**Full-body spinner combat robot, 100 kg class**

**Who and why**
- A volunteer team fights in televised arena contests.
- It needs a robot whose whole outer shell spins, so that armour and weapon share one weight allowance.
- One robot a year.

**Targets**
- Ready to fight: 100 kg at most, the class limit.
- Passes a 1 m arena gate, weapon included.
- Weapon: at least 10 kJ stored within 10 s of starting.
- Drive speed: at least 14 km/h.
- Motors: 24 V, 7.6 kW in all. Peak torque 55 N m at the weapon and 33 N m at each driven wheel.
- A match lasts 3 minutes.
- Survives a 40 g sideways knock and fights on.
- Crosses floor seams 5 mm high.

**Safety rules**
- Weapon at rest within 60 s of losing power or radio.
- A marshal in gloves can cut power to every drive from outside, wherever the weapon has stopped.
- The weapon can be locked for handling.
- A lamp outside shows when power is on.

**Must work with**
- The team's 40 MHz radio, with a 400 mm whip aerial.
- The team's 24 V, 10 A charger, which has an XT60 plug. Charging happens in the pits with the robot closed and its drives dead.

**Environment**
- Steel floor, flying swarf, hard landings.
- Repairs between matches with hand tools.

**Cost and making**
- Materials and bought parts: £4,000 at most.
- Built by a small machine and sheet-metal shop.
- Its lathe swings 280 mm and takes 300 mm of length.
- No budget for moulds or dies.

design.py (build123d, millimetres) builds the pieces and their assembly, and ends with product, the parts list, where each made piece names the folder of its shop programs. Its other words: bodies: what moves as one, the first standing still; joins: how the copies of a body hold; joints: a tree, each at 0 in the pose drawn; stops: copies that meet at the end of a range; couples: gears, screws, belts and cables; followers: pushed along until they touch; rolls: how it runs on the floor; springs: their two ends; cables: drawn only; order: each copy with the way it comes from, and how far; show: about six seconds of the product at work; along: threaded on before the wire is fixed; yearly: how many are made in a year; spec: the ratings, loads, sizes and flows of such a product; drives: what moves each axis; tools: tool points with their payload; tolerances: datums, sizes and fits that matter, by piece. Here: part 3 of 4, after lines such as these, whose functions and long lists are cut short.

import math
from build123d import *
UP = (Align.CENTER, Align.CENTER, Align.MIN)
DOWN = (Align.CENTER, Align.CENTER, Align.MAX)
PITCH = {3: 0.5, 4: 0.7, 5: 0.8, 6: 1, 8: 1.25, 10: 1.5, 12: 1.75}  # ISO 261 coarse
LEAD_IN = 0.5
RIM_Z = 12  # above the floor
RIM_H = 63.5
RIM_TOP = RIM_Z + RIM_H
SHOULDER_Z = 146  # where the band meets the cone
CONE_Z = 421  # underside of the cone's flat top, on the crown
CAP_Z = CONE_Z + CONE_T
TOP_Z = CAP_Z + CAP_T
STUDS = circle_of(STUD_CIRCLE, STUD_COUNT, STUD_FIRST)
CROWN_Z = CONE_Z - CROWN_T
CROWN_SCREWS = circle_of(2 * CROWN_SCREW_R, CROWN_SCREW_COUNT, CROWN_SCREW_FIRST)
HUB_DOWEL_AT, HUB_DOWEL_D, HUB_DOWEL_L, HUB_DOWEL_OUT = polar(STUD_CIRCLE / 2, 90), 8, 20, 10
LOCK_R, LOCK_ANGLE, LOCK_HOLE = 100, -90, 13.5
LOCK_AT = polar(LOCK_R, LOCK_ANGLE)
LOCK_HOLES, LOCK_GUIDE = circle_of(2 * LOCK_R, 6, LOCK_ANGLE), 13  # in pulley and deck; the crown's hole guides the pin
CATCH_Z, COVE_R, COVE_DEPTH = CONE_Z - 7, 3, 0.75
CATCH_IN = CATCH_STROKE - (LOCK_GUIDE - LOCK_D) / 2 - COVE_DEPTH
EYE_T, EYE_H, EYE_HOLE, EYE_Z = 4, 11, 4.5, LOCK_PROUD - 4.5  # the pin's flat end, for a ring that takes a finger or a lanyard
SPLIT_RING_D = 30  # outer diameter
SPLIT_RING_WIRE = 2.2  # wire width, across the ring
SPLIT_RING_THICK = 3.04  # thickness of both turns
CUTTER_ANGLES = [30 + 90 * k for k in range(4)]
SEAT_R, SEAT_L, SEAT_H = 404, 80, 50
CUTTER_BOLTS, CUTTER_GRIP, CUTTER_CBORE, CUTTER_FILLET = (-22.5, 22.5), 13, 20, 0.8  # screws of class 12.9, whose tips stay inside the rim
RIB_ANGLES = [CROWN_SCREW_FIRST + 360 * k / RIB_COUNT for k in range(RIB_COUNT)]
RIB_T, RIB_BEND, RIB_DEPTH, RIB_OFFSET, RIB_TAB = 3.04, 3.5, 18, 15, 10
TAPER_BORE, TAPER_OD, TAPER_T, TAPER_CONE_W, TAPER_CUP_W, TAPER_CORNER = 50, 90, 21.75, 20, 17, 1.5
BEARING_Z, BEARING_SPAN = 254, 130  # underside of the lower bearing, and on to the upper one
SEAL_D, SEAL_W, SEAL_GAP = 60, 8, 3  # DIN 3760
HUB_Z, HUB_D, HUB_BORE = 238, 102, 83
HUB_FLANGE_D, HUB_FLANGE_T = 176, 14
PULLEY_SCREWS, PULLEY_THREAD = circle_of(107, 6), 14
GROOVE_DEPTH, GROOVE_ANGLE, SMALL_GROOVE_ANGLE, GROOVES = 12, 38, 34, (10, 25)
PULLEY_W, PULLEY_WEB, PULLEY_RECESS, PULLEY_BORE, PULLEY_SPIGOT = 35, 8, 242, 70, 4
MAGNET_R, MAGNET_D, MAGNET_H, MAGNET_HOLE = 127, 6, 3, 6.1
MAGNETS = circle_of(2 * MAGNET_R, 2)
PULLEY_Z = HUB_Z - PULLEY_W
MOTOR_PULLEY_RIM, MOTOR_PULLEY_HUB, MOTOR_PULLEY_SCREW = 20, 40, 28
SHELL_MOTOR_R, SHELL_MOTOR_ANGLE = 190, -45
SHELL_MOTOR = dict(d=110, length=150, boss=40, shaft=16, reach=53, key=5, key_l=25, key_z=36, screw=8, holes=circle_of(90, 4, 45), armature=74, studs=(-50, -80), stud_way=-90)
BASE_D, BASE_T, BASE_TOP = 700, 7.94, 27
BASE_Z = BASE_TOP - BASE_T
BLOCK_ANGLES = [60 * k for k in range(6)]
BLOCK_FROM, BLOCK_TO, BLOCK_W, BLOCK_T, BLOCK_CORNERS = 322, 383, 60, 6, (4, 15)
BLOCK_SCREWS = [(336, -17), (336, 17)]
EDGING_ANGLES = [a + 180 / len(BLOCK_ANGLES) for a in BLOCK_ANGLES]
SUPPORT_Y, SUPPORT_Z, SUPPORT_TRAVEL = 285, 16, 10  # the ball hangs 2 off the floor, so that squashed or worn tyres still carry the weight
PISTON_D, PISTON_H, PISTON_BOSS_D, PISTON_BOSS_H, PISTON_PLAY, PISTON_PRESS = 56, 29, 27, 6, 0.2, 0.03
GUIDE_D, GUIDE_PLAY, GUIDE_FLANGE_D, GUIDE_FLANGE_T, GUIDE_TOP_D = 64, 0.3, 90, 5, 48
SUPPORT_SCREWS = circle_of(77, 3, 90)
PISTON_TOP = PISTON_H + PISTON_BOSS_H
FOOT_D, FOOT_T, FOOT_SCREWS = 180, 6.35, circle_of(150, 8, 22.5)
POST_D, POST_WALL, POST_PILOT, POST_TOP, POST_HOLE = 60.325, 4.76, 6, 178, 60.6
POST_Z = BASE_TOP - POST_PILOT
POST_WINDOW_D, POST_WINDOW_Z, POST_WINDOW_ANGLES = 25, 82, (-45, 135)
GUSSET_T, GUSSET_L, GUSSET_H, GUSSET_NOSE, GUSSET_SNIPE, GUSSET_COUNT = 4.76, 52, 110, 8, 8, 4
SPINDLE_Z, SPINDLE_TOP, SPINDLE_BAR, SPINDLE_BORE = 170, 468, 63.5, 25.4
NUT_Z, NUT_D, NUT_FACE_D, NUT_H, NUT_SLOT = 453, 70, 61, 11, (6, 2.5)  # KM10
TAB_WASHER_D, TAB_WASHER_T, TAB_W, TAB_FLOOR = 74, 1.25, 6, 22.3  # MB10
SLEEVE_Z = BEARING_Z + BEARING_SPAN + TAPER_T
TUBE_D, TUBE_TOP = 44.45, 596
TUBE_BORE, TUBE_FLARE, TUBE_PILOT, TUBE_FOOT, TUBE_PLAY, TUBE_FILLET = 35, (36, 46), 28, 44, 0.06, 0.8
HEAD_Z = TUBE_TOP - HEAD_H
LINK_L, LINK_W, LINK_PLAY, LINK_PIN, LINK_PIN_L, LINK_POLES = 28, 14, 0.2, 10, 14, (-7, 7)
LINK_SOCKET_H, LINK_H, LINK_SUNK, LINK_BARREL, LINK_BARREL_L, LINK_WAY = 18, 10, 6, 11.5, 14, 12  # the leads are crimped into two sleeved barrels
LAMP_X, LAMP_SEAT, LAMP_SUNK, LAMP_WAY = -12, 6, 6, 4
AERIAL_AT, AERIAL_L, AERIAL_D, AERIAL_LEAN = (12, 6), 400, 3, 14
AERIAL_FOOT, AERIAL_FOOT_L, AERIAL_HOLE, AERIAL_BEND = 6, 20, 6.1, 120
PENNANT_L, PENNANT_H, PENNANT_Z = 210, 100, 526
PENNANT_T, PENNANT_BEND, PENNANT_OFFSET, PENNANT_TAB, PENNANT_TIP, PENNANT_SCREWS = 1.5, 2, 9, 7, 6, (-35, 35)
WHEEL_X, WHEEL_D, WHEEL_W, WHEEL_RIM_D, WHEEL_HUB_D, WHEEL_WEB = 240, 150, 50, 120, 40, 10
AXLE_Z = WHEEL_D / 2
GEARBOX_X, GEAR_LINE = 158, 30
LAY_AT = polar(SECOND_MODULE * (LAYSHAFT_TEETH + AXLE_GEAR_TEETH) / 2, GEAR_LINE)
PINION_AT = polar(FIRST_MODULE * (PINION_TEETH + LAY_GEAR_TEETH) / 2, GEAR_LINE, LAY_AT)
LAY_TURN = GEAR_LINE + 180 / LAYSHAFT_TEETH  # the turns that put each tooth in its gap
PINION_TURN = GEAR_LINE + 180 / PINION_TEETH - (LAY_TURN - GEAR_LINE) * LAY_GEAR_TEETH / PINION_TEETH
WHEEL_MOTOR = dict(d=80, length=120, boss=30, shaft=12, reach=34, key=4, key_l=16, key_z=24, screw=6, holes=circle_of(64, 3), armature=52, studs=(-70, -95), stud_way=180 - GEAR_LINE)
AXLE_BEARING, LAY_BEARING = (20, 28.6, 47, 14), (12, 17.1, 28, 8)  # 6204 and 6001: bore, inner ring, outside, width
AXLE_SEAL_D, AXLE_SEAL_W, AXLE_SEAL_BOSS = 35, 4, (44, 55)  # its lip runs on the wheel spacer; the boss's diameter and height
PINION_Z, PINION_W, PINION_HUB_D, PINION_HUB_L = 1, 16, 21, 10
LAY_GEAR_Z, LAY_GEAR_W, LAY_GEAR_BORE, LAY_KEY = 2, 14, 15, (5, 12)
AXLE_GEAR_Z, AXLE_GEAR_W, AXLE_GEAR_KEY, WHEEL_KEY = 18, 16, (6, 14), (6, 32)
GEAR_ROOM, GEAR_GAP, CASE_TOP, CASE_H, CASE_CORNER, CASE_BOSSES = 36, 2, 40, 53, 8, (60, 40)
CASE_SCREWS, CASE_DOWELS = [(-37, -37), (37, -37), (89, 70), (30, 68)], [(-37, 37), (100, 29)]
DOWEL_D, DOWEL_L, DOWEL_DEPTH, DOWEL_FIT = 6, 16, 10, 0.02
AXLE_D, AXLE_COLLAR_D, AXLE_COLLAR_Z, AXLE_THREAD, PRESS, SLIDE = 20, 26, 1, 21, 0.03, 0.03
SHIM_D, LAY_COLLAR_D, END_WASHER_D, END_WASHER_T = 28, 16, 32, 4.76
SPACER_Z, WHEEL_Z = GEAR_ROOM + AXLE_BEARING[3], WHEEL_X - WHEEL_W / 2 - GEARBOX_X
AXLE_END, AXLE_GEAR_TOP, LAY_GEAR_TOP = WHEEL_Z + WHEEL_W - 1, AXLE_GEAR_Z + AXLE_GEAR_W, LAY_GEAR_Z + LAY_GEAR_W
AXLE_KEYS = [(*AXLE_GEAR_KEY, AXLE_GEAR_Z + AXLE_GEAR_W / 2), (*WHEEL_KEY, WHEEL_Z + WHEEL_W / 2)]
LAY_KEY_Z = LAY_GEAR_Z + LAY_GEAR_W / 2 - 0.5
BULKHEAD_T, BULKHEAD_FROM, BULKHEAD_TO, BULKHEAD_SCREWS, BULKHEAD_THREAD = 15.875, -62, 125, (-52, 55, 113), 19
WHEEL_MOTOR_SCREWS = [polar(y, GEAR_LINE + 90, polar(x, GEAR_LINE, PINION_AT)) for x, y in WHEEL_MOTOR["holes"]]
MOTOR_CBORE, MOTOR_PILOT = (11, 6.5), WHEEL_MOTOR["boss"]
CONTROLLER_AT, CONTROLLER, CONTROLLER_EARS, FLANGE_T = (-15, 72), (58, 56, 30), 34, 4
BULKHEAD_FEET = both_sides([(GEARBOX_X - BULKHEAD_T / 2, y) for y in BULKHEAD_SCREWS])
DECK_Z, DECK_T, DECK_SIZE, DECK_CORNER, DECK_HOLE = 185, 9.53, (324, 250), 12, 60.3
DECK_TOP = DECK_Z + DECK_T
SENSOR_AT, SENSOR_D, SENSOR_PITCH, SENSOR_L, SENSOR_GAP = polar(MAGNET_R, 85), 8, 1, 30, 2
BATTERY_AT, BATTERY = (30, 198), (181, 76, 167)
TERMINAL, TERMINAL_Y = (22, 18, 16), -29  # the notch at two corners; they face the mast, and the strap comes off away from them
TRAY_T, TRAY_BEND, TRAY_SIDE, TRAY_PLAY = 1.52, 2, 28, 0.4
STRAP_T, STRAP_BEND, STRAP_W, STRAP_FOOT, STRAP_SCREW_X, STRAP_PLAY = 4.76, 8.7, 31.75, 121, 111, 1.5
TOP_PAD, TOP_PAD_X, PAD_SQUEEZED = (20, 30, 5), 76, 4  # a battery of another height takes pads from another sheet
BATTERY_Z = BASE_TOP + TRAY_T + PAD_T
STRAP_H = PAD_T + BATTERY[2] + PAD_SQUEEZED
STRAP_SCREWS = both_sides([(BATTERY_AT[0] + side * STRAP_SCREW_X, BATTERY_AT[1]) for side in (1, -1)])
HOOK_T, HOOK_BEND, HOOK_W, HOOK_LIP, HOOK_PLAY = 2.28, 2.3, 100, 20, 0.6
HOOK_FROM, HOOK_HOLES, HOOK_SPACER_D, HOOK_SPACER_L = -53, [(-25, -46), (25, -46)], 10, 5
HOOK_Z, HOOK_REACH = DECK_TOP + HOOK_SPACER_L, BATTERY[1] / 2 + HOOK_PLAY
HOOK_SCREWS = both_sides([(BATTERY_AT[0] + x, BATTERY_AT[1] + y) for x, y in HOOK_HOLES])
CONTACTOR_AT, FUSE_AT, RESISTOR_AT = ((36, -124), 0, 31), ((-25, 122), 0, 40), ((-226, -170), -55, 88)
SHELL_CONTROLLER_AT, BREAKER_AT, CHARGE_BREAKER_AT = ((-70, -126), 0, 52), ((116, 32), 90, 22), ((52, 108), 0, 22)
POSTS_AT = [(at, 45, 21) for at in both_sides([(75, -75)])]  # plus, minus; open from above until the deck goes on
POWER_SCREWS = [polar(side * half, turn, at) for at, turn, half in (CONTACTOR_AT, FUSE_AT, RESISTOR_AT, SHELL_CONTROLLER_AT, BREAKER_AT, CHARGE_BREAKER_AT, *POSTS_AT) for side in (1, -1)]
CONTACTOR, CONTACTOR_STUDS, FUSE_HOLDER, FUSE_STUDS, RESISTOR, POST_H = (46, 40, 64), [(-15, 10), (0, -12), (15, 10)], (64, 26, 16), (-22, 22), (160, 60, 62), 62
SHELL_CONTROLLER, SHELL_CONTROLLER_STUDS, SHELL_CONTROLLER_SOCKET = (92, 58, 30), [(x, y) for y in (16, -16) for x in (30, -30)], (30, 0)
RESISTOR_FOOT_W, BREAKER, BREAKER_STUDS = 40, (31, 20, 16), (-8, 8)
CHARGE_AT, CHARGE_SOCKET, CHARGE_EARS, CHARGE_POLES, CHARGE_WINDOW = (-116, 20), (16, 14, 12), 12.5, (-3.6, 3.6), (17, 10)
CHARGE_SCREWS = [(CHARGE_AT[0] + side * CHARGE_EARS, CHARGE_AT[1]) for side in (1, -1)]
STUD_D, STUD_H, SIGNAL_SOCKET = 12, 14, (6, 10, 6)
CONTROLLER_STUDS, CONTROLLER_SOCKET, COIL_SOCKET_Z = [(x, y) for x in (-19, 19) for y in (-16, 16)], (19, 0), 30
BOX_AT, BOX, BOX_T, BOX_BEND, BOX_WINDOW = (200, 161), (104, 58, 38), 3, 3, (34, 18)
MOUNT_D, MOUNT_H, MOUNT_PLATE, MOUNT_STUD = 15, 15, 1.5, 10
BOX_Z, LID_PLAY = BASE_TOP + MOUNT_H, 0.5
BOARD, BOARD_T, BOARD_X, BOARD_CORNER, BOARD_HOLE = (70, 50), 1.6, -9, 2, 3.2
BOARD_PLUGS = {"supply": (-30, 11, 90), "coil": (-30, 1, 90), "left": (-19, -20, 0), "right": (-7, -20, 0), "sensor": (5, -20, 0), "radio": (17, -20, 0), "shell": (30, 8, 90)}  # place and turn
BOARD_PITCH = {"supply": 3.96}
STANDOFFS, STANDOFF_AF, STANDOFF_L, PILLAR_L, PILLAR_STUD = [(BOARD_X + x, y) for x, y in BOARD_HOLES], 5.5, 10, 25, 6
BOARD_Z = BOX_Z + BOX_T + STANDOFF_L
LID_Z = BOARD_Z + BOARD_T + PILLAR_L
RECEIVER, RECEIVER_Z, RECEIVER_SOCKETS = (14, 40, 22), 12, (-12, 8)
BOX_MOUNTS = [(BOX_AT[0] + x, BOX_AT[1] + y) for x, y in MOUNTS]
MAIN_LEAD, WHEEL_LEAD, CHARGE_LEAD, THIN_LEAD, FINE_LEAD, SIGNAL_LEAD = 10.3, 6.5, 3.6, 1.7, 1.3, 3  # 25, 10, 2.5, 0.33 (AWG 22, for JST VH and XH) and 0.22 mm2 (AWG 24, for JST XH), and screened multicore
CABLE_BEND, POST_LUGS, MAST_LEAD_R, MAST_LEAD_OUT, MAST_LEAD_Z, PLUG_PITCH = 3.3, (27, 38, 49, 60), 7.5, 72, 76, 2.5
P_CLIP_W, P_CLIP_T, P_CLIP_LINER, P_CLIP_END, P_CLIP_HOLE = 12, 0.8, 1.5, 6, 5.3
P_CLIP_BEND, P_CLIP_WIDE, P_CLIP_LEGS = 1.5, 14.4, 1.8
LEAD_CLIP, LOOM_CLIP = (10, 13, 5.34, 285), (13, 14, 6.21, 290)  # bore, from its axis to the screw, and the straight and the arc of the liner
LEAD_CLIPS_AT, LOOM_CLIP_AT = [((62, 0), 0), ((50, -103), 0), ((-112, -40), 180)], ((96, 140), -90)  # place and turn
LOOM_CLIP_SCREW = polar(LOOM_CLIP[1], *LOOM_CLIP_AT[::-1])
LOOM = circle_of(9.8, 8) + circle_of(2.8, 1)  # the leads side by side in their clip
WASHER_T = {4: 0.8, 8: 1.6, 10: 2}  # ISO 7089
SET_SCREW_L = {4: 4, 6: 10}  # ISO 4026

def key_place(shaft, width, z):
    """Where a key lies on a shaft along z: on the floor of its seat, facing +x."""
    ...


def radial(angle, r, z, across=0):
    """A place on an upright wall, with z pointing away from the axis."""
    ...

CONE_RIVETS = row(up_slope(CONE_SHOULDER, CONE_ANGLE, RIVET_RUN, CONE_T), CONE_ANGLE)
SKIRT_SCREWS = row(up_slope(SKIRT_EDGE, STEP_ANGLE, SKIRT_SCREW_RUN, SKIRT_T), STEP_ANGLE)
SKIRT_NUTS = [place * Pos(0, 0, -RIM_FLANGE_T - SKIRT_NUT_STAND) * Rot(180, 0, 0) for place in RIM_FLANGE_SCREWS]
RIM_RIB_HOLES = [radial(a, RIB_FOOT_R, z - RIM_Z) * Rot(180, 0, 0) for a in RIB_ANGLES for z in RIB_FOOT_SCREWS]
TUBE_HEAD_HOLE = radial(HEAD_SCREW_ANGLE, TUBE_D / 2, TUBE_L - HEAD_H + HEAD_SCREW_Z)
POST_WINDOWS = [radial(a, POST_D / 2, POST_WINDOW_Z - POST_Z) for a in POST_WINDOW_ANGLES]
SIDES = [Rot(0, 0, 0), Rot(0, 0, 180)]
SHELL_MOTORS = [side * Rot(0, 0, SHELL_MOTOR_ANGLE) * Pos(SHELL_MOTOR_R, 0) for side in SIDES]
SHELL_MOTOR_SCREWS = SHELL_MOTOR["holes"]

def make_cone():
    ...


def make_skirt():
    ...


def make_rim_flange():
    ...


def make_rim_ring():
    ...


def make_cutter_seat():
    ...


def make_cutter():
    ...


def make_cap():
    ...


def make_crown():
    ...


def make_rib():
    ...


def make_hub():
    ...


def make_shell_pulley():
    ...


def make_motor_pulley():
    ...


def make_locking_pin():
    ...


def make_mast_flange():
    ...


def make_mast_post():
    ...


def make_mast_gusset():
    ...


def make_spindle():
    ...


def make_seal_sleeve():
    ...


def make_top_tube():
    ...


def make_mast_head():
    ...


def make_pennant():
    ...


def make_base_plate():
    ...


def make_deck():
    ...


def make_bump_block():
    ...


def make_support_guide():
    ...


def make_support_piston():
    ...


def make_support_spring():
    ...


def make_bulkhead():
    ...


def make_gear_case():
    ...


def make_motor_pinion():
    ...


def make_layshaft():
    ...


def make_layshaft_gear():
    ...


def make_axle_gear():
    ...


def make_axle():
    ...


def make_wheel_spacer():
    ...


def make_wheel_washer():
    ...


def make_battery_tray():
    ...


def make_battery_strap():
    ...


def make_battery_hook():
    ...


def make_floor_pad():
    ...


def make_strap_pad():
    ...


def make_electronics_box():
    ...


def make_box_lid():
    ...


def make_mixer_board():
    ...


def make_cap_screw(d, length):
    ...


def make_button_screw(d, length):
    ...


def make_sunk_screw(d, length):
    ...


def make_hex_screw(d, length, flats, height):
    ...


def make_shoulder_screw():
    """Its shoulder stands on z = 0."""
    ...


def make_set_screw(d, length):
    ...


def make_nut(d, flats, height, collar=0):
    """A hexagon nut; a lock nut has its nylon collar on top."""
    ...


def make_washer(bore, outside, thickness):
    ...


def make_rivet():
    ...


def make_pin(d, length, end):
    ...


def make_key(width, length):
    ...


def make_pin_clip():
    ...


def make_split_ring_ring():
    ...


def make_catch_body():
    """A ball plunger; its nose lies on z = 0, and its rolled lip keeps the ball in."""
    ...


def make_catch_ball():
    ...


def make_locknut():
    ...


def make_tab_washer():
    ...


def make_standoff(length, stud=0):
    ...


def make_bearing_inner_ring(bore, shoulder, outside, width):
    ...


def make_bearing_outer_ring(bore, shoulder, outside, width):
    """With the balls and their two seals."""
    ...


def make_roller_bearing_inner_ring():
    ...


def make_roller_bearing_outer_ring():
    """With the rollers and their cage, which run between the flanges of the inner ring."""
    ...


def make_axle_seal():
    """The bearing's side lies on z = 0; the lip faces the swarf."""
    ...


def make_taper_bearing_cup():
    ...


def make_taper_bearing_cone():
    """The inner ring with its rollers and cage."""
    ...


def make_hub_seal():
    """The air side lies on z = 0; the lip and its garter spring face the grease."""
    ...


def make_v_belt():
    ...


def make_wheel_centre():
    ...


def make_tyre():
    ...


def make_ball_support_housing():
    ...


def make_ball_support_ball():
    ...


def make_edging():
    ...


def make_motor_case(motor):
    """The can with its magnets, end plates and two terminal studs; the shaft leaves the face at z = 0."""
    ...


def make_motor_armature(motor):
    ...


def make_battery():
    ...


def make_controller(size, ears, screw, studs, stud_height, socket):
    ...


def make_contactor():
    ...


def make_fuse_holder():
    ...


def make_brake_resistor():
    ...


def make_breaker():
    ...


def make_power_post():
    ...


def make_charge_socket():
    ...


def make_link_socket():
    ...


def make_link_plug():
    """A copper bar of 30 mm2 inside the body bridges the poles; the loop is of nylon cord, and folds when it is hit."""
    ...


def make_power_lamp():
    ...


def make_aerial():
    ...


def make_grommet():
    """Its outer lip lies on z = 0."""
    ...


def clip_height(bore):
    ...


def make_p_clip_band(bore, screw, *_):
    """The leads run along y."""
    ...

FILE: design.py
def make_p_clip_liner(bore, screw, run, arc):
    with BuildPart() as liner:
        with BuildSketch(Plane.YZ) as channel:  # it grips the band's edges
            with Locations((0, P_CLIP_LINER / 2)):
                Rectangle(P_CLIP_WIDE, 2 * P_CLIP_T + P_CLIP_LINER)
            with Locations((0, P_CLIP_T / 2)):
                Rectangle(P_CLIP_W + 0.1, P_CLIP_T + 0.1, mode=Mode.SUBTRACT)
            with Locations((0, -0.5)):
                Rectangle(P_CLIP_W - 4, 1.2, mode=Mode.SUBTRACT)
        extrude(amount=run)
        revolve(channel.sketch, axis=Axis((0, 0, clip_height(bore)), (0, 1, 0)), revolution_arc=arc)
        split(bisect_by=Plane.XY)
    return liner.part


def make_receiver():
    with BuildPart() as receiver:
        Box(*RECEIVER, align=(Align.MAX, Align.CENTER, Align.MIN))
        fillet(receiver.edges().filter_by(Axis.X), 2)
    return receiver.part


def make_speed_sensor():
    with BuildPart() as sensor:
        Cylinder(SENSOR_D / 2, SENSOR_L, align=DOWN)
        chamfer(sensor.edges().filter_by(GeomType.CIRCLE), LEAD_IN)
    return sensor.part


def make_mount_plate():
    with BuildPart() as plate:
        Cylinder(MOUNT_D / 2 - 0.3, MOUNT_PLATE, align=UP)
        Cylinder(4 / 2, MOUNT_STUD, align=DOWN)
    return plate.part


def make_mount_rubber():
    with BuildPart() as rubber:
        with Locations((0, 0, MOUNT_H / 2)):
            Cylinder(MOUNT_D / 2, MOUNT_H - 2 * MOUNT_PLATE)
    return rubber.part


# Places

FLIP = Rot(180, 0, 0)
GEARBOXES = [side * Plane((GEARBOX_X, 0, AXLE_Z), (0, 1, 0), (1, 0, 0)).location for side in SIDES]
AXLES = [box * Rot(0, 0, GEAR_LINE) for box in GEARBOXES]
LAYSHAFTS = [box * Pos(*LAY_AT) * Rot(0, 0, LAY_TURN) for box in GEARBOXES]
PINIONS = [box * Pos(*PINION_AT, PINION_Z) * Rot(0, 0, PINION_TURN) for box in GEARBOXES]
WHEEL_MOTORS = [box * Pos(*PINION_AT, -BULKHEAD_T) * Rot(0, 0, GEAR_LINE) for box in GEARBOXES]
WHEEL_ARMATURES = [pinion * Pos(0, 0, -PINION_Z - BULKHEAD_T) for pinion in PINIONS]
CONTROLLERS = [box * Pos(*CONTROLLER_AT, -BULKHEAD_T) * FLIP for box in GEARBOXES]
AXLE_BEARINGS = [box * Pos(0, 0, AXLE_COLLAR_Z - AXLE_BEARING[3]) for box in GEARBOXES]
AXLE_ROLLER_BEARINGS = [box * Pos(0, 0, GEAR_ROOM) for box in GEARBOXES]
AXLE_SEALS = [box * Pos(0, 0, AXLE_SEAL_BOSS[1] - AXLE_SEAL_W) for box in GEARBOXES]
LAY_BEARINGS = [box * Pos(*LAY_AT, z) for box in GEARBOXES for z in (-LAY_BEARING[3], GEAR_ROOM)]
SHELL_MOTOR_FACES = [motor * Pos(0, 0, DECK_Z) for motor in SHELL_MOTORS]
MOTOR_PULLEYS = [SHELL_MOTORS[0] * Pos(0, 0, PULLEY_Z), SHELL_MOTORS[1] * Pos(0, 0, HUB_Z) * FLIP]
TAPER_BEARINGS = [Pos(0, 0, BEARING_Z + TAPER_T) * FLIP, Pos(0, 0, BEARING_Z + BEARING_SPAN)]
CUTTERS = [radial(a, SEAT_R, RIM_Z + RIM_H / 2) for a in CUTTER_ANGLES]
SUPPORTS = [side * Pos(0, SUPPORT_Y, SUPPORT_Z) for side in SIDES]
BATTERIES = [side * Pos(*BATTERY_AT) for side in SIDES]
CONTACTOR_PLACE, FUSE_PLACE, RESISTOR_PLACE, SHELL_CONTROLLER_PLACE, BREAKER_PLACE, CHARGE_BREAKER_PLACE, *POST_PLACES = [
    Pos(*at, BASE_TOP) * Rot(0, 0, turn) for at, turn, _ in (CONTACTOR_AT, FUSE_AT, RESISTOR_AT, SHELL_CONTROLLER_AT, BREAKER_AT, CHARGE_BREAKER_AT, *POSTS_AT)]
LEAD_CLIPS = [Pos(*at, z) * Rot(0, 0, turn) * Rot(flip, 0, 0) for (at, turn), (z, flip) in zip(LEAD_CLIPS_AT, [(DECK_Z, 180), (DECK_Z, 180), (BASE_TOP, 0)])]
LOOM_CLIP_PLACE = Pos(*LOOM_CLIP_AT[0], BASE_TOP) * Rot(0, 0, LOOM_CLIP_AT[1])
LINK_Z = TUBE_TOP - LINK_SUNK
CATCH = radial(LOCK_ANGLE, LOCK_R + LOCK_GUIDE / 2, CATCH_Z) * FLIP
CROWN_NUTS = [Pos(x, y, CROWN_Z - (0 if k % 2 else RIB_T)) * FLIP for k, (x, y) in enumerate(CROWN_SCREWS)]

if __name__ == "__main__":
    cone, skirt, rim_flange, rim_ring, cap, rib = make_cone(), make_skirt(), make_rim_flange(), make_rim_ring(), make_cap(), make_rib()
    cutter_seat, cutter, hub, shell_pulley, motor_pulley = make_cutter_seat(), make_cutter(), make_hub(), make_shell_pulley(), make_motor_pulley()
    crown, locking_pin, pin_clip, pull_ring, v_belt = make_crown(), make_locking_pin(), make_pin_clip(), make_split_ring_ring(), make_v_belt()
    catch_body, catch_ball, hub_dowel = make_catch_body(), make_catch_ball(), make_pin(HUB_DOWEL_D, HUB_DOWEL_L, 0.8)
    mast_flange, mast_post, mast_gusset, spindle, seal_sleeve = make_mast_flange(), make_mast_post(), make_mast_gusset(), make_spindle(), make_seal_sleeve()
    top_tube, mast_head, pennant, aerial, power_lamp = make_top_tube(), make_mast_head(), make_pennant(), make_aerial(), make_power_lamp()
    link_socket, link_plug, locknut, tab_washer = make_link_socket(), make_link_plug(), make_locknut(), make_tab_washer()
    taper_cup, taper_cone, hub_seal = make_taper_bearing_cup(), make_taper_bearing_cone(), make_hub_seal()
    base_plate, deck, bump_block, edging = make_base_plate(), make_deck(), make_bump_block(), make_edging()
    support_guide, support_piston, support_spring, support_stem = make_support_guide(), make_support_piston(), make_support_spring(), make_shoulder_screw()
    support_housing, support_ball = make_ball_support_housing(), make_ball_support_ball()
    bulkhead, gear_case, motor_pinion, layshaft, layshaft_gear = make_bulkhead(), make_gear_case(), make_motor_pinion(), make_layshaft(), make_layshaft_gear()
    axle_gear, axle, wheel_spacer, wheel_centre, tyre = make_axle_gear(), make_axle(), make_wheel_spacer(), make_wheel_centre(), make_tyre()
    axle_inner, axle_outer = make_bearing_inner_ring(*AXLE_BEARING), make_bearing_outer_ring(*AXLE_BEARING)
    roller_inner, roller_outer, axle_seal = make_roller_bearing_inner_ring(), make_roller_bearing_outer_ring(), make_axle_seal()
    lay_inner, lay_outer = make_bearing_inner_ring(*LAY_BEARING), make_bearing_outer_ring(*LAY_BEARING)
    shell_motor, shell_armature = make_motor_case(SHELL_MOTOR), make_motor_armature(SHELL_MOTOR)
    wheel_motor, wheel_armature = make_motor_case(WHEEL_MOTOR), make_motor_armature(WHEEL_MOTOR)
    battery, battery_tray, battery_strap, floor_pad, strap_pad = make_battery(), make_battery_tray(), make_battery_strap(), make_floor_pad(), make_strap_pad()
    battery_hook, hook_spacer = make_battery_hook(), make_washer(5.3, HOOK_SPACER_D, HOOK_SPACER_L)
    wheel_controller = make_controller(CONTROLLER, CONTROLLER_EARS, 4, CONTROLLER_STUDS, STUD_H, CONTROLLER_SOCKET)
    shell_controller = make_controller(SHELL_CONTROLLER, SHELL_CONTROLLER_AT[2], 5, SHELL_CONTROLLER_STUDS, 2 * STUD_H, SHELL_CONTROLLER_SOCKET)
    contactor, fuse_holder, breaker, charge_socket = make_contactor(), make_fuse_holder(), make_breaker(), make_charge_socket()
    lead_clip, lead_liner, loom_clip, loom_liner = (make(*size) for size in (LEAD_CLIP, LOOM_CLIP) for make in (make_p_clip_band, make_p_clip_liner))
    brake_resistor, power_post, speed_sensor, magnet = make_brake_resistor(), make_power_post(), make_speed_sensor(), make_pin(MAGNET_D, MAGNET_H, 0.2)
    electronics_box, box_lid, mixer_board, receiver = make_electronics_box(), make_box_lid(), make_mixer_board(), make_receiver()
    mount_plate, mount_rubber = make_mount_plate(), make_mount_rubber()
    standoff, lid_pillar = make_standoff(STANDOFF_L), make_standoff(PILLAR_L, PILLAR_STUD)
    axle_gear_key, wheel_key, layshaft_key = make_key(*AXLE_GEAR_KEY), make_key(*WHEEL_KEY), make_key(*LAY_KEY)
    pinion_key, pulley_key = make_key(WHEEL_MOTOR["key"], WHEEL_MOTOR["key_l"]), make_key(SHELL_MOTOR["key"], SHELL_MOTOR["key_l"])
    rivet, dowel, shim_ring = make_rivet(), make_pin(DOWEL_D, DOWEL_L, 0.6), make_washer(AXLE_D + 0.1, SHIM_D, GEAR_GAP)
    m4x12, m5x10, m5x12, m6x14, m6x20, m6x50, m8x20, m8x25, m12x30 = (make_cap_screw(*size) for size in ((4, 12), (5, 10), (5, 12), (6, 14), (6, 20), (6, 50), (8, 20), (8, 25), (12, 30)))
    hex_m10x60 = make_hex_screw(10, 60, 16, 6.4)
    button_m3x8, button_m3x10, button_m4x6, button_m5x8 = (make_button_screw(*size) for size in ((3, 8), (3, 10), (4, 6), (5, 8)))
    button_m5x16, button_m6x16, button_m10x30 = (make_button_screw(*size) for size in ((5, 16), (6, 16), (10, 30)))
    sunk_m6x16, sunk_m8x25, sunk_m8x45 = (make_sunk_screw(*size) for size in ((6, 16), (8, 25), (8, 45)))
    set_m4x4, set_m6x10 = (make_set_screw(*size) for size in SET_SCREW_L.items())
    lock_nut_m4, lock_nut_m6, lock_nut_m8, lock_nut_m10 = make_nut(4, 7, 3.2, 1.8), make_nut(6, 10, 5.2, 1.8), make_nut(8, 13, 6.8, 2.4), make_nut(10, 16, 8.4, 3)
    washer_m4, washer_m8, washer_m10 = make_washer(4.3, 9, WASHER_T[4]), make_washer(8.4, 16, WASHER_T[8]), make_washer(10.5, 20, WASHER_T[10])
    wheel_washer, grommet, thin_nut_m8 = make_wheel_washer(), make_grommet(), make_nut(8, 13, 4)

    assembly = Compound(children=[
        Location((0, 0, BASE_Z)) * base_plate,  # Base plate-1
        Location((0, 0, BASE_TOP)) * mast_flange,  # Mast flange-1
        Location((0, 0, POST_Z)) * mast_post,  # Mast post-1
        *[Rot(0, 0, 360 * k / GUSSET_COUNT) * Pos(POST_D / 2, GUSSET_T / 2, BASE_TOP + FOOT_T) * Rot(90, 0, 0) * mast_gusset for k in range(GUSSET_COUNT)],  # Mast gusset
        Location((0, 0, SPINDLE_Z)) * spindle,  # Spindle-1
        *[Pos(0, 0, POST_Z) * place * grommet for place in POST_WINDOWS],  # Grommet
        *[Pos(x, y, BASE_Z) * FLIP * button_m10x30 for x, y in FOOT_SCREWS],  # Mast screw
        *[Pos(x, y, BASE_TOP + FOOT_T) * lock_nut_m10 for x, y in FOOT_SCREWS],  # Mast nut
        *[place * Pos(0, 0, BASE_Z - SUPPORT_Z) * support_guide for place in SUPPORTS],  # Support guide
        *[place * support_piston for place in SUPPORTS],  # Support piston
        *[place * Pos(0, 0, PISTON_H) * support_spring for place in SUPPORTS],  # Support spring
        *[place * Pos(0, 0, PISTON_TOP) * support_stem for place in SUPPORTS],  # Support shoulder screw with thread lock
        *[place * support_housing for place in SUPPORTS],  # Ball support
        *[place * support_ball for place in SUPPORTS],  # Support ball
        *[place * Pos(x, y, BASE_TOP + GUIDE_FLANGE_T - SUPPORT_Z) * m5x12 for place in SUPPORTS for x, y in SUPPORT_SCREWS],  # Support screw with thread lock
        *[Rot(0, 0, a) * Pos(BLOCK_FROM, 0, BASE_TOP) * bump_block for a in BLOCK_ANGLES],  # Bump block
        *[Rot(0, 0, a) * Pos(x, y, BASE_TOP + BLOCK_T) * sunk_m6x16 for a in BLOCK_ANGLES for x, y in BLOCK_SCREWS],  # Bump block screw with thread lock
        *[Rot(0, 0, a) * Pos(0, 0, BASE_Z + BASE_T / 2) * edging for a in EDGING_ANGLES],  # Edging

        *[box * bulkhead for box in GEARBOXES],  # Bulkhead
        *[Pos(x, y, BASE_Z) * FLIP * sunk_m8x25 for x, y in BULKHEAD_FEET],  # Bulkhead screw with thread lock
        *[box * Pos(x, y, -DOWEL_L / 2) * dowel for box in GEARBOXES for x, y in CASE_DOWELS],  # Dowel
        *[box * gear_case for box in GEARBOXES],  # Gear case
        *[box * Pos(x, y, CASE_TOP) * m6x50 for box in GEARBOXES for x, y in CASE_SCREWS],  # Gear case screw with thread lock
        *[place * wheel_motor for place in WHEEL_MOTORS],  # Wheel motor
        *[place * wheel_armature for place in WHEEL_ARMATURES],  # Wheel motor armature
        *[box * Pos(x, y, -MOTOR_CBORE[1]) * m6x20 for box in GEARBOXES for x, y in WHEEL_MOTOR_SCREWS],  # Wheel motor screw with thread lock
        *[place * key_place(WHEEL_MOTOR["shaft"], WHEEL_MOTOR["key"], WHEEL_MOTOR["key_z"]) * pinion_key for place in WHEEL_ARMATURES],  # Pinion key
        *[place * motor_pinion for place in PINIONS],  # Motor pinion
        *[place * radial(90, WHEEL_MOTOR["shaft"] / 2 + SET_SCREW_L[4], -PINION_HUB_L / 2) * set_m4x4 for place in PINIONS],  # Pinion set screw with thread lock
        *[place * layshaft for place in LAYSHAFTS],  # Layshaft
        *[place * key_place(LAY_GEAR_BORE, LAY_KEY[0], LAY_KEY_Z) * layshaft_key for place in LAYSHAFTS],  # Layshaft key
        *[place * Pos(0, 0, LAY_GEAR_Z) * layshaft_gear for place in LAYSHAFTS],  # Layshaft gear
        *[place * lay_inner for place in LAY_BEARINGS],  # Layshaft bearing inner ring
        *[place * lay_outer for place in LAY_BEARINGS],  # Layshaft bearing outer ring
        *[place * axle for place in AXLES],  # Axle
        *[place * key_place(AXLE_D, AXLE_GEAR_KEY[0], AXLE_KEYS[0][2]) * axle_gear_key for place in AXLES],  # Axle gear key
        *[place * Pos(0, 0, AXLE_GEAR_Z) * axle_gear for place in AXLES],  # Axle gear
        *[place * Pos(0, 0, AXLE_GEAR_TOP) * shim_ring for place in AXLES],  # Shim ring
        *[place * axle_inner for place in AXLE_BEARINGS],  # Axle bearing inner ring
        *[place * axle_outer for place in AXLE_BEARINGS],  # Axle bearing outer ring
        *[place * roller_inner for place in AXLE_ROLLER_BEARINGS],  # Axle roller bearing inner ring
        *[place * roller_outer for place in AXLE_ROLLER_BEARINGS],  # Axle roller bearing outer ring
        *[place * axle_seal for place in AXLE_SEALS],  # Axle seal
        *[place * Pos(0, 0, SPACER_Z) * wheel_spacer for place in AXLES],  # Wheel spacer
        *[place * key_place(AXLE_D, WHEEL_KEY[0], AXLE_KEYS[1][2]) * wheel_key for place in AXLES],  # Wheel key
        *[place * Pos(0, 0, WHEEL_Z) * wheel_centre for place in AXLES],  # Wheel centre
        *[place * Pos(0, 0, WHEEL_Z) * tyre for place in AXLES],  # Tyre
        *[place * Pos(0, 0, WHEEL_Z + WHEEL_W) * wheel_washer for place in AXLES],  # Wheel washer
        *[place * Pos(0, 0, WHEEL_Z + WHEEL_W + END_WASHER_T) * m8x20 for place in AXLES],  # Wheel screw with thread lock
        *[place * wheel_controller for place in CONTROLLERS],  # Wheel controller
        *[place * Pos(side * CONTROLLER_EARS, 0, FLANGE_T) * m4x12 for place in CONTROLLERS for side in (1, -1)],  # Controller screw with thread lock

        Location((0, 0, DECK_Z)) * deck,  # Deck-1
        *[Pos(x, y, DECK_TOP) * m8x25 for x, y in BULKHEAD_FEET],  # Deck screw with thread lock
        *[place * shell_motor for place in SHELL_MOTOR_FACES],  # Shell motor
        *[place * shell_armature for place in SHELL_MOTOR_FACES],  # Shell motor armature
        *[place * Pos(x, y, DECK_T) * washer_m8 for place in SHELL_MOTOR_FACES for x, y in SHELL_MOTOR_SCREWS],  # Shell motor washer
        *[place * Pos(x, y, DECK_T + WASHER_T[8]) * m8x25 for place in SHELL_MOTOR_FACES for x, y in SHELL_MOTOR_SCREWS],  # Shell motor screw with thread lock
        *[place * key_place(SHELL_MOTOR["shaft"], SHELL_MOTOR["key"], SHELL_MOTOR["key_z"]) * pulley_key for place in SHELL_MOTOR_FACES],  # Pulley key
        *[place * motor_pulley for place in MOTOR_PULLEYS],  # Motor pulley
        *[place * radial(90, SHELL_MOTOR["shaft"] / 2 + SET_SCREW_L[6], MOTOR_PULLEY_SCREW) * set_m6x10 for place in MOTOR_PULLEYS],  # Pulley set screw with thread lock
        *[side * Rot(0, 0, SHELL_MOTOR_ANGLE) * Pos(0, 0, PULLEY_Z + z) * v_belt for side, z in zip(SIDES, GROOVES)],  # V-belt
        Location((*SENSOR_AT, PULLEY_Z - SENSOR_GAP)) * speed_sensor,  # Speed sensor-1
        Location((*SENSOR_AT, DECK_TOP)) * thin_nut_m8,  # Sensor nut-1
        *[place * lead_clip for place in LEAD_CLIPS],  # Lead clip
        *[place * lead_liner for place in LEAD_CLIPS],  # Lead clip liner
        *[place * Pos(LEAD_CLIP[1], 0, P_CLIP_LEGS) * button_m5x8 for place in LEAD_CLIPS],  # Lead clip screw with thread lock

        *[place * Pos(0, 0, BASE_TOP) * battery_tray for place in BATTERIES],  # Battery tray
        *[place * Pos(0, 0, BASE_TOP + TRAY_T) * floor_pad for place in BATTERIES],  # Floor pad
        *[place * Pos(0, 0, BATTERY_Z) * battery for place in BATTERIES],  # Battery
        *[Pos(x, y, DECK_TOP) * hook_spacer for x, y in HOOK_SCREWS],  # Hook spacer
        *[place * Pos(0, 0, HOOK_Z) * battery_hook for place in BATTERIES],  # Battery hook
        *[Pos(x, y, HOOK_Z + HOOK_T) * button_m5x16 for x, y in HOOK_SCREWS],  # Hook screw with thread lock
        *[place * Pos(side * TOP_PAD_X, 0, BASE_TOP + TRAY_T + STRAP_H - TOP_PAD[2]) * strap_pad for place in BATTERIES for side in (1, -1)],  # Strap pad
        *[place * Pos(0, 0, BASE_TOP + TRAY_T) * battery_strap for place in BATTERIES],  # Battery strap
        *[Pos(x, y, BASE_TOP + TRAY_T + STRAP_T) * m6x14 for x, y in STRAP_SCREWS],  # Strap screw with thread lock
        SHELL_CONTROLLER_PLACE * shell_controller,  # Shell controller-1
        BREAKER_PLACE * breaker,  # Control breaker-1
        CHARGE_BREAKER_PLACE * breaker,  # Charge breaker-1
        Location((*CHARGE_AT, BASE_TOP)) * charge_socket,  # Charge socket-1
        *[Pos(x, y, BASE_TOP + FLANGE_T) * button_m3x10 for x, y in CHARGE_SCREWS],  # Charge socket screw
        CONTACTOR_PLACE * contactor,  # Contactor-1
        FUSE_PLACE * fuse_holder,  # Fuse holder-1
        RESISTOR_PLACE * brake_resistor,  # Brake resistor-1
        *[place * power_post for place in POST_PLACES],  # Power post
        *[Pos(x, y, BASE_TOP + FLANGE_T) * m5x12 for x, y in POWER_SCREWS],  # Power part screw with thread lock
        LOOM_CLIP_PLACE * loom_clip,  # Loom clip-1
        LOOM_CLIP_PLACE * loom_liner,  # Loom clip liner-1
        Location((*LOOM_CLIP_SCREW, BASE_TOP + P_CLIP_LEGS)) * button_m5x8,  # Loom clip screw with thread lock-1
        *[Pos(x, y, BASE_TOP) * mount_plate for x, y in BOX_MOUNTS],  # Mount lower plate
        *[Pos(x, y, BASE_TOP) * mount_rubber for x, y in BOX_MOUNTS],  # Mount rubber
        *[Pos(x, y, BOX_Z) * FLIP * mount_plate for x, y in BOX_MOUNTS],  # Mount upper plate
        Location((*BOX_AT, BOX_Z)) * electronics_box,  # Electronics box-1
        *[Pos(x, y, BOX_Z + BOX_T) * washer_m4 for x, y in BOX_MOUNTS],  # Mount washer
        *[Pos(x, y, BOX_Z + BOX_T + WASHER_T[4]) * lock_nut_m4 for x, y in BOX_MOUNTS],  # Mount nut
        *[Pos(*BOX_AT) * Pos(x, y, BOX_Z + BOX_T) * standoff for x, y in STANDOFFS],  # Standoff
        *[Pos(*BOX_AT) * Pos(x, y, BOX_Z) * FLIP * button_m3x8 for x, y in STANDOFFS],  # Standoff screw
        Location((BOX_AT[0] + BOARD_X, BOX_AT[1], BOARD_Z)) * mixer_board,  # Mixer board-1
        *[Pos(*BOX_AT) * Pos(x, y, BOARD_Z + BOARD_T) * lid_pillar for x, y in STANDOFFS],  # Lid pillar
        Location((BOX_AT[0] + BOX[0] / 2 - BOX_T, BOX_AT[1], BOX_Z + RECEIVER_Z)) * receiver,  # Receiver-1
        Location((*BOX_AT, LID_Z)) * box_lid,  # Box lid-1
        *[Pos(*BOX_AT) * Pos(x, y, LID_Z + BOX_T) * button_m3x8 for x, y in STANDOFFS],  # Lid screw

        Location((0, 0, HUB_Z)) * hub,  # Hub-1
        *[place * taper_cup for place in TAPER_BEARINGS],  # Hub bearing cup
        *[place * taper_cone for place in TAPER_BEARINGS],  # Hub bearing cone
        *[place * hub_seal for place in (Pos(0, 0, BEARING_Z - SEAL_GAP - SEAL_W), Pos(0, 0, TOP_Z) * FLIP)],  # Hub seal
        *[Pos(x, y, CROWN_Z - HUB_FLANGE_T) * FLIP * hex_m10x60 for x, y in STUDS],  # Shell stud with thread lock
        Location((*HUB_DOWEL_AT, CROWN_Z + HUB_DOWEL_OUT - HUB_DOWEL_L)) * hub_dowel,  # Hub dowel-1
        Location((0, 0, PULLEY_Z)) * shell_pulley,  # Shell pulley-1
        *[Pos(x, y, HUB_Z - PULLEY_WEB) * FLIP * m8x20 for x, y in PULLEY_SCREWS],  # Pulley screw with thread lock
        *[Pos(x, y, PULLEY_Z) * magnet for x, y in MAGNETS],  # Magnet
        Location((0, 0, SLEEVE_Z)) * seal_sleeve,  # Seal sleeve-1
        Location((0, 0, NUT_Z)) * tab_washer,  # Tab washer-1
        Location((0, 0, NUT_Z + TAB_WASHER_T)) * locknut,  # Locknut-1

        Location((0, 0, RIM_Z)) * rim_ring,  # Rim ring-1
        Location((0, 0, RIM_TOP)) * rim_flange,  # Rim flange-1
        *[place * cutter_seat for place in CUTTERS],  # Cutter seat
        *[place * cutter for place in CUTTERS],  # Cutter
        *[place * Pos(0, y, CUTTER_GRIP) * m12x30 for place in CUTTERS for y in CUTTER_BOLTS],  # Cutter screw with thread lock
        Location((0, 0, SHOULDER_Z)) * skirt,  # Skirt-1
        *[Pos(0, 0, SHOULDER_Z) * place * button_m6x16 for place in SKIRT_SCREWS],  # Skirt screw
        *[Pos(0, 0, RIM_TOP) * place * lock_nut_m6 for place in SKIRT_NUTS],  # Skirt nut
        Location((0, 0, CONE_Z)) * cone,  # Cone-1
        *[Pos(0, 0, CONE_Z) * place * rivet for place in CONE_RIVETS],  # Rivet
        Location((0, 0, CAP_Z)) * cap,  # Cap-1
        Location((0, 0, CROWN_Z)) * crown,  # Crown-1
        CATCH * catch_body,  # Pin catch-1
        CATCH * Pos(0, 0, -CATCH_IN) * catch_ball,  # Pin catch ball-1
        *[Rot(0, 0, a) * Pos(0, 0, CROWN_Z) * rib for a in RIB_ANGLES],  # Rib
        *[Pos(x, y, TOP_Z) * sunk_m8x45 for x, y in CROWN_SCREWS],  # Crown screw
        *[place * lock_nut_m8 for place in CROWN_NUTS],  # Crown nut
        *[Pos(0, 0, RIM_Z) * place * Pos(0, 0, RIB_T) * m5x10 for place in RIM_RIB_HOLES],  # Rib foot screw with thread lock
        *[Pos(x, y, TOP_Z) * washer_m10 for x, y in STUDS],  # Shell washer
        *[Pos(x, y, TOP_Z + WASHER_T[10]) * lock_nut_m10 for x, y in STUDS],  # Shell nut

        Location((*LOCK_AT, TOP_Z)) * locking_pin,  # Locking pin-1
        Location((*LOCK_AT, TOP_Z)) * pin_clip,  # Pin clip-1
        Location((*LOCK_AT, TOP_Z + EYE_Z + (SPLIT_RING_D - SPLIT_RING_WIRE) / 2)) * Rot(0, -90, 0) * Pos(0, 0, -SPLIT_RING_THICK / 2) * pull_ring,  # Pull ring-1

        Location((0, 0, SPINDLE_TOP)) * top_tube,  # Top tube-1
        Location((0, 0, HEAD_Z)) * mast_head,  # Mast head-1
        Location((0, 0, SPINDLE_TOP)) * TUBE_HEAD_HOLE * button_m3x10,  # Head screw-1
        Location((0, 0, LINK_Z)) * link_socket,  # Link socket-1
        Location((0, 0, LINK_Z)) * link_plug,  # Link-1
        Location((LAMP_X, 0, TUBE_TOP - LAMP_SUNK)) * power_lamp,  # Power lamp-1
        Location((*AERIAL_AT, TUBE_TOP)) * aerial,  # Aerial-1
        Location((0, TUBE_D / 2, PENNANT_Z)) * pennant,  # Pennant-1
        *[radial(90, TUBE_D / 2 + PENNANT_T, PENNANT_Z + z) * button_m4x6 for z in PENNANT_SCREWS],  # Pennant screw
    ])


# Wiring

def spot(place, *at):
    return (place * Pos(*at)).position


def motor_stud(place, motor, k):
    return spot(place * radial(motor["stud_way"], motor["d"] / 2, motor["studs"][k]), 0, 0, STUD_H / 2 + 1)


def board_plug(name, pin=0):
    """Pins count in pitches from the middle of the plug."""
    x, y, turn = BOARD_PLUGS[name]
    return spot(Pos(BOX_AT[0] + BOARD_X + x, BOX_AT[1] + y, BOARD_Z + BOARD_T) * Rot(0, 0, turn), pin * BOARD_PITCH.get(name, PLUG_PITCH), 0, 0)


def up_the_mast(window, corners, *above):
    """The corners (out, across, height) at one of the post's windows, and those above it in the bore."""
    return [*[spot(Rot(0, 0, POST_WINDOW_ANGLES[window]), *corner) for corner in corners], *map(Vector, above)]


def to_the_head(at, aside, z, window=1):
    """A thin lead beside the two heavy ones."""
    r, x = math.copysign(MAST_LEAD_R, at[0]) + aside, at[0] + aside
    return up_the_mast(window, [(out, -r if window else r, POST_WINDOW_Z) for out in (POST_D * 2 / 3, 0)], (r, 0, SPINDLE_TOP + TUBE_FLARE[1]), (x, at[1], HEAD_Z - LINK_BARREL_L), (x, at[1], z))


def through_clip(place, bore, before, after, across=(0, 0)):
    """The corners on both sides of a clip, along its y."""
    return [spot(place, across[0], y, clip_height(bore) + across[1]) for y in (before, after)]


def lead_clip_way(k, before, after):
    return through_clip(LEAD_CLIPS[k], LEAD_CLIP[0], before, after)


def loom_way(k, before, after):
    return through_clip(LOOM_CLIP_PLACE, LOOM_CLIP[0], before, after, LOOM[k])


def lead(d, colour, *corners):
    """A silicone cable along straight runs, with a bend of CABLE_BEND diameters at each corner."""
    corners = [Vector(corner) for corner in corners]
    runs = [(b - a).normalized() for a, b in zip(corners, corners[1:])]
    through = [(corners[0], runs[0])]
    for corner, before, after in zip(corners[1:], runs, runs[1:]):
        radius, half = CABLE_BEND * d, math.radians(before.get_angle(after)) / 2
        middle = corner + (after - before).normalized() * radius * (1 / math.cos(half) - 1)
        through += [(corner - before * radius * math.tan(half), before), *[(middle, (before + after).normalized())] * (half > 0.4), (corner + after * radius * math.tan(half), after)]
    through.append((corners[-1], runs[-1]))
    return {"d": d, "finish": f"{colour} rubber", "through": [["chassis", [round(v, 2) for v in at], [round(v, 3) for v in run]] for at, run in through]}


# Terminals. Lugs lie one over the other on the posts, the contactor and the shell controller.
BATTERY_PLUS, BATTERY_MINUS = ([spot(place, side * (BATTERY[0] - TERMINAL[0]) / 2, TERMINAL_Y, BATTERY_Z + BATTERY[2] - TERMINAL[2] / 2) for place in BATTERIES] for side in (-1, 1))
FUSE_IN, FUSE_OUT = (spot(FUSE_PLACE, x, 0, FUSE_HOLDER[2] + STUD_H - 2) for x in FUSE_STUDS)
PLUS, MINUS = ([spot(place, 0, 0, z) for z in POST_LUGS] for place in POST_PLACES)
MAKE, COMMON, BREAK = ([spot(CONTACTOR_PLACE, x, y, CONTACTOR[2] + k * STUD_H) for k in (0.6, 1.5)] for x, y in CONTACTOR_STUDS)
COIL = [spot(CONTACTOR_PLACE * radial(90, CONTACTOR[1] / 2, COIL_SOCKET_Z), 0, side * PLUG_PITCH, SIGNAL_SOCKET[2]) for side in (1, -1)]
BRAKE = [spot(RESISTOR_PLACE * radial(90, RESISTOR[1] / 2, RESISTOR[2] / 2, x), 0, 0, 0.7 * STUD_H) for x in FUSE_STUDS]
FEED_PLUS, FEED_MINUS, DRIVE_PLUS, DRIVE_MINUS = ([spot(SHELL_CONTROLLER_PLACE, x, y, SHELL_CONTROLLER[2] + k * STUD_H) for k in (0.45, 1.1, 1.7)] for x, y in SHELL_CONTROLLER_STUDS)
SHELL_PULSE = spot(SHELL_CONTROLLER_PLACE, *SHELL_CONTROLLER_SOCKET, SHELL_CONTROLLER[2] + SIGNAL_SOCKET[2])
BREAKER_IN, BREAKER_OUT, CHARGE_IN, CHARGE_OUT = (spot(place, x, 0, BREAKER[2] + 0.7 * STUD_H) for place in (BREAKER_PLACE, CHARGE_BREAKER_PLACE) for x in BREAKER_STUDS)
CHARGE_MINUS, CHARGE_PLUS = (Vector(CHARGE_AT[0] + x, CHARGE_AT[1], BASE_TOP + CHARGE_SOCKET[2] + STUD_H / 2) for x in CHARGE_POLES)
SHELL_PLUS, SHELL_MINUS = ([motor_stud(place, SHELL_MOTOR, k) for place in SHELL_MOTOR_FACES] for k in (0, 1))
WHEEL_A, WHEEL_B = ([motor_stud(place, WHEEL_MOTOR, k) for place in WHEEL_MOTORS] for k in (0, 1))
IN_PLUS, IN_MINUS, OUT_B, OUT_A = ([spot(place, x, y, CONTROLLER[2] + 0.6 * STUD_H) for place in CONTROLLERS] for x, y in CONTROLLER_STUDS)
PULSE_IN = [spot(place, *CONTROLLER_SOCKET, CONTROLLER[2] + SIGNAL_SOCKET[2]) for place in CONTROLLERS]
SENSOR_TAIL = Vector(*SENSOR_AT, PULLEY_Z - SENSOR_GAP - SENSOR_L)
RECEIVER_FACE = Pos(BOX_AT[0] + BOX[0] / 2 - BOX_T - RECEIVER[0], BOX_AT[1], BOX_Z + RECEIVER_Z + 0.75 * RECEIVER[2])
RADIO_OUT, RADIO_IN = [spot(RECEIVER_FACE, 0, RECEIVER_SOCKETS[0] + pin * PLUG_PITCH, 0) for pin in (1, 0, -1)], spot(RECEIVER_FACE, 0, RECEIVER_SOCKETS[1], 0)
TO_LINK, FROM_LINK = (up_the_mast(window, [(MAST_LEAD_OUT, 0, MAST_LEAD_Z), (LINK_POLES[1], 0, MAST_LEAD_Z)], (0, y, LINK_Z - LINK_SOCKET_H - LINK_BARREL_L)) for window, y in zip((1, 0), LINK_POLES[::-1]))
TO_LAMP = [to_the_head((LAMP_X, 0), side * 0.6 * FINE_LEAD, TUBE_TOP - LAMP_SUNK - 4, window) for side, window in ((1, 1), (-1, 0))]  # minus, plus: each by the window that faces its post
TO_AERIAL = to_the_head(AERIAL_AT, 0, TUBE_TOP - AERIAL_FOOT_L)

# Rails
#   24 V main: two 12 V 17 Ah batteries in series, 250 A fuse, removable link (the stop: it cuts every drive), plus and minus posts; 25 mm2, 420 A peak.
#   24 V control: from the plus post through a 3 A breaker to the mixer board, which has its own 1.1 A fuse; 0.33 mm2, 0.7 A.
#   Charging: from the main fuse, ahead of the link, through a 15 A breaker to the charge socket, and back to the minus post; 2.5 mm2, 10 A.
#   5 V: the board's regulator, 1 A; feeds its chip, the receiver, the speed sensor and the controllers' inputs.
# Loads
#   Shell motors, 2 x 125 A peak: the shell controller, set to 250 A, through the contactor's make contact; 25 mm2. Its pulse input comes from the board, three cores.
#     It passes no current back, so a coasting shell can't keep the posts alive once the link is out.
#   Brake resistor, 87 A peak: across both shell motors through the contactor's break contact; 10 mm2.
#   Contactor coil, 0.5 A: the board's MOSFET, two leads. The coil drops when the radio signal is lost or the link is pulled.
#   Wheel motors, 2 x 85 A peak: one reversing controller each, set to that current; 10 mm2 in and out; its pulse input comes from the board, three cores.
#   Speed sensor: three cores to the board's input. Power lamp, 10 mA: two leads from the posts, up the mast, so that no control fault darkens it.
#     Its resistor, 2.2 kilohm and 0.6 W, is sleeved to the lug on the plus post, and bears a short in the lead.
#   Receiver: 5 V, ground and pulse train to the board; coaxial lead up the mast to the aerial.
cables = [
    # Supply: batteries in series, fuse, link at the mast head, posts
    lead(MAIN_LEAD, "red", FUSE_OUT, *TO_LINK),
    lead(MAIN_LEAD, "red", PLUS[3], *FROM_LINK),
    lead(MAIN_LEAD, "red", BATTERY_PLUS[0], (-49, 139, 189), FUSE_IN),
    lead(MAIN_LEAD, "red", BATTERY_MINUS[0], (80, 85, 178), *lead_clip_way(0, -11, 9), *lead_clip_way(1, -9, 21), BATTERY_PLUS[1]),
    lead(MAIN_LEAD, "black", BATTERY_MINUS[1], (-111, -139, 190), (-114, -124, 98), *lead_clip_way(2, 21, -18), (-79, 63, 87), MINUS[3]),
    # Charging
    lead(WHEEL_LEAD, "red", FUSE_OUT, CHARGE_IN),
    lead(CHARGE_LEAD, "red", CHARGE_OUT, (-2, 78, 70), (-50, 53, 63), CHARGE_PLUS),
    lead(CHARGE_LEAD, "black", CHARGE_MINUS, (-117, 24, 51), MINUS[0]),
    # Shell controller, contactor, motors and brake; the motors' leads are slack enough for the belts' take-up
    lead(MAIN_LEAD, "red", PLUS[2], FEED_PLUS[0]),
    lead(MAIN_LEAD, "black", FEED_MINUS[0], MINUS[1]),
    lead(MAIN_LEAD, "red", DRIVE_PLUS[2], MAKE[0]),
    lead(MAIN_LEAD, "red", COMMON[0], (-41, -89, 138), (53, -145, 169), SHELL_PLUS[0]),
    lead(MAIN_LEAD, "red", COMMON[1], (33, -97, 112), (-43, -23, 182), (-62, 146, 135), SHELL_PLUS[1]),
    lead(MAIN_LEAD, "black", SHELL_MINUS[0], (61, -150, 52), (6, -151, 73), (-41, -153, 91), DRIVE_MINUS[2]),
    lead(MAIN_LEAD, "black", SHELL_MINUS[1], (-23, 120, 94), (-73, 3, 80), (-87, -114, 72), DRIVE_MINUS[1]),
    lead(WHEEL_LEAD, "red", BREAK[1], (23, -132, 131), (-175, -165, 58), BRAKE[0]),
    lead(WHEEL_LEAD, "black", BRAKE[1], DRIVE_MINUS[0]),
    # Wheel controllers and motors
    lead(WHEEL_LEAD, "yellow", OUT_A[0], (90, 16, 127), WHEEL_A[0]),
    lead(WHEEL_LEAD, "blue", OUT_B[0], (84, 14, 148), WHEEL_B[0]),
    lead(WHEEL_LEAD, "yellow", OUT_A[1], (-90, -16, 127), WHEEL_A[1]),
    lead(WHEEL_LEAD, "blue", OUT_B[1], (-84, -14, 148), WHEEL_B[1]),
    lead(WHEEL_LEAD, "red", PLUS[1], (94, -70, 65), IN_PLUS[0]),
    lead(WHEEL_LEAD, "black", MINUS[2], (-87, 67, 76), IN_MINUS[1]),
    lead(WHEEL_LEAD, "red", PLUS[0], (51, -68, 54), (0, -47, 146), IN_PLUS[1]),
    lead(WHEEL_LEAD, "black", MINUS[0], (0, 82, 61), (75, -2, 112), IN_MINUS[0]),
    # Mixer board, radio and lamp
    lead(WHEEL_LEAD, "red", PLUS[0], BREAKER_IN),
    lead(FINE_LEAD, "brown", board_plug("radio", 1), (210, 141, 64), (226, 146, 70), RADIO_OUT[2]),
    lead(FINE_LEAD, "red", board_plug("radio"), (208, 141, 64), (225, 149, 70), RADIO_OUT[1]),
    lead(FINE_LEAD, "orange", board_plug("radio", -1), (206, 141, 65), (226, 152, 70), RADIO_OUT[0]),
    lead(THIN_LEAD, "black", board_plug("supply", 0.5), (161, 174, 79), (149, 172, 79), *loom_way(0, 16, -9), (-1, 143, 54), MINUS[0]),
    lead(FINE_LEAD, "black", MINUS[3], (-54, 49, 96), *TO_LAMP[0]),
    lead(FINE_LEAD, "red", PLUS[3], (57, -73, 88), *TO_LAMP[1]),
    lead(THIN_LEAD, "red", board_plug("supply", -0.5), (161, 170, 79), (149, 168, 79), *loom_way(7, 25, -23), (103, 66, 30), BREAKER_OUT),
    lead(THIN_LEAD, "red", board_plug("coil", -0.5), (161, 161, 86), *loom_way(6, 30, -13), (84, 131, 30), (79, -1, 57), (49, -62, 55), COIL[0]),
    lead(THIN_LEAD, "blue", board_plug("coil", 0.5), (161, 163, 84), (127, 141, 47), *loom_way(8, 21, -13), (85, 126, 41), (73, -31, 69), COIL[1]),
    lead(SIGNAL_LEAD, "grey", board_plug("left"), (172, 141, 70), (146, 154, 75), *loom_way(1, 17, -23), (78, 84, 59), (79, -1, 140), (100, 4, 147), PULSE_IN[0]),
    lead(SIGNAL_LEAD, "grey", board_plug("right"), (184, 141, 72), (147, 148, 78), *loom_way(2, 11, -10), (76, 135, 47), PULSE_IN[1]),
    lead(SIGNAL_LEAD, "grey", board_plug("shell"), (221, 169, 77), (153, 167, 77), *loom_way(5, 17, -22), (76, 96, 50), (67, -2, 86), (34, -65, 92), SHELL_PULSE),
    lead(SIGNAL_LEAD, "grey", board_plug("sensor"), (196, 141, 71), (150, 173, 74), *loom_way(3, 17, -13), (13, 127, 162), SENSOR_TAIL),
    lead(SIGNAL_LEAD, "black", RADIO_IN, (228, 169, 70), (205, 178, 78), (163, 176, 77), (137, 163, 56), (120, 154, 38), *loom_way(4, 17, -10), (35, 111, 59), (-4, 71, 77), *TO_AERIAL),
]


def copies(name, count, first=1):
    return [f"{name}-{k}" for k in range(first, first + count)]


def share(name, count, side):
    """The copies of a piece that belong to the first or the second of two like groups."""
    return copies(name, count, count * (side - 1) + 1)


def point(place, *at):
    return [round(v, 2) for v in (place * Pos(*at)).position]


def way(place, *direction):
    return [round(v, 4) for v in (place * Pos(*direction)).position - place.position]


def put(names, direction=(0, 0, 1), travel=60):
    return {"put": [names] if isinstance(names, str) else names, "from": list(direction), "travel": travel}


def each(name, places, travel):
    """One step for each fastener, along its own axis."""
    return [put(copy, way(place, 0, 0, 1), travel) for copy, place in zip(copies(name, len(places)), places)]


def made(name, material, finish):
    return name, {"folder": name.lower().replace(" ", "_"), "material": material, "finish": finish}


def unit(name, material, finish, grams, **more):
    return {"bought": name, "material": material, "finish": finish, "grams": grams, **more}


def thread(male, d, pitch, start, end):
    return {"male": male, "d": d, "pitch": pitch, "from": list(start), "to": list(end)}


def motor_threads(motor):
    return [thread(False, motor["screw"], PITCH[motor["screw"]], (x, y, 0), (x, y, -2 * motor["screw"])) for x, y in motor["holes"]]
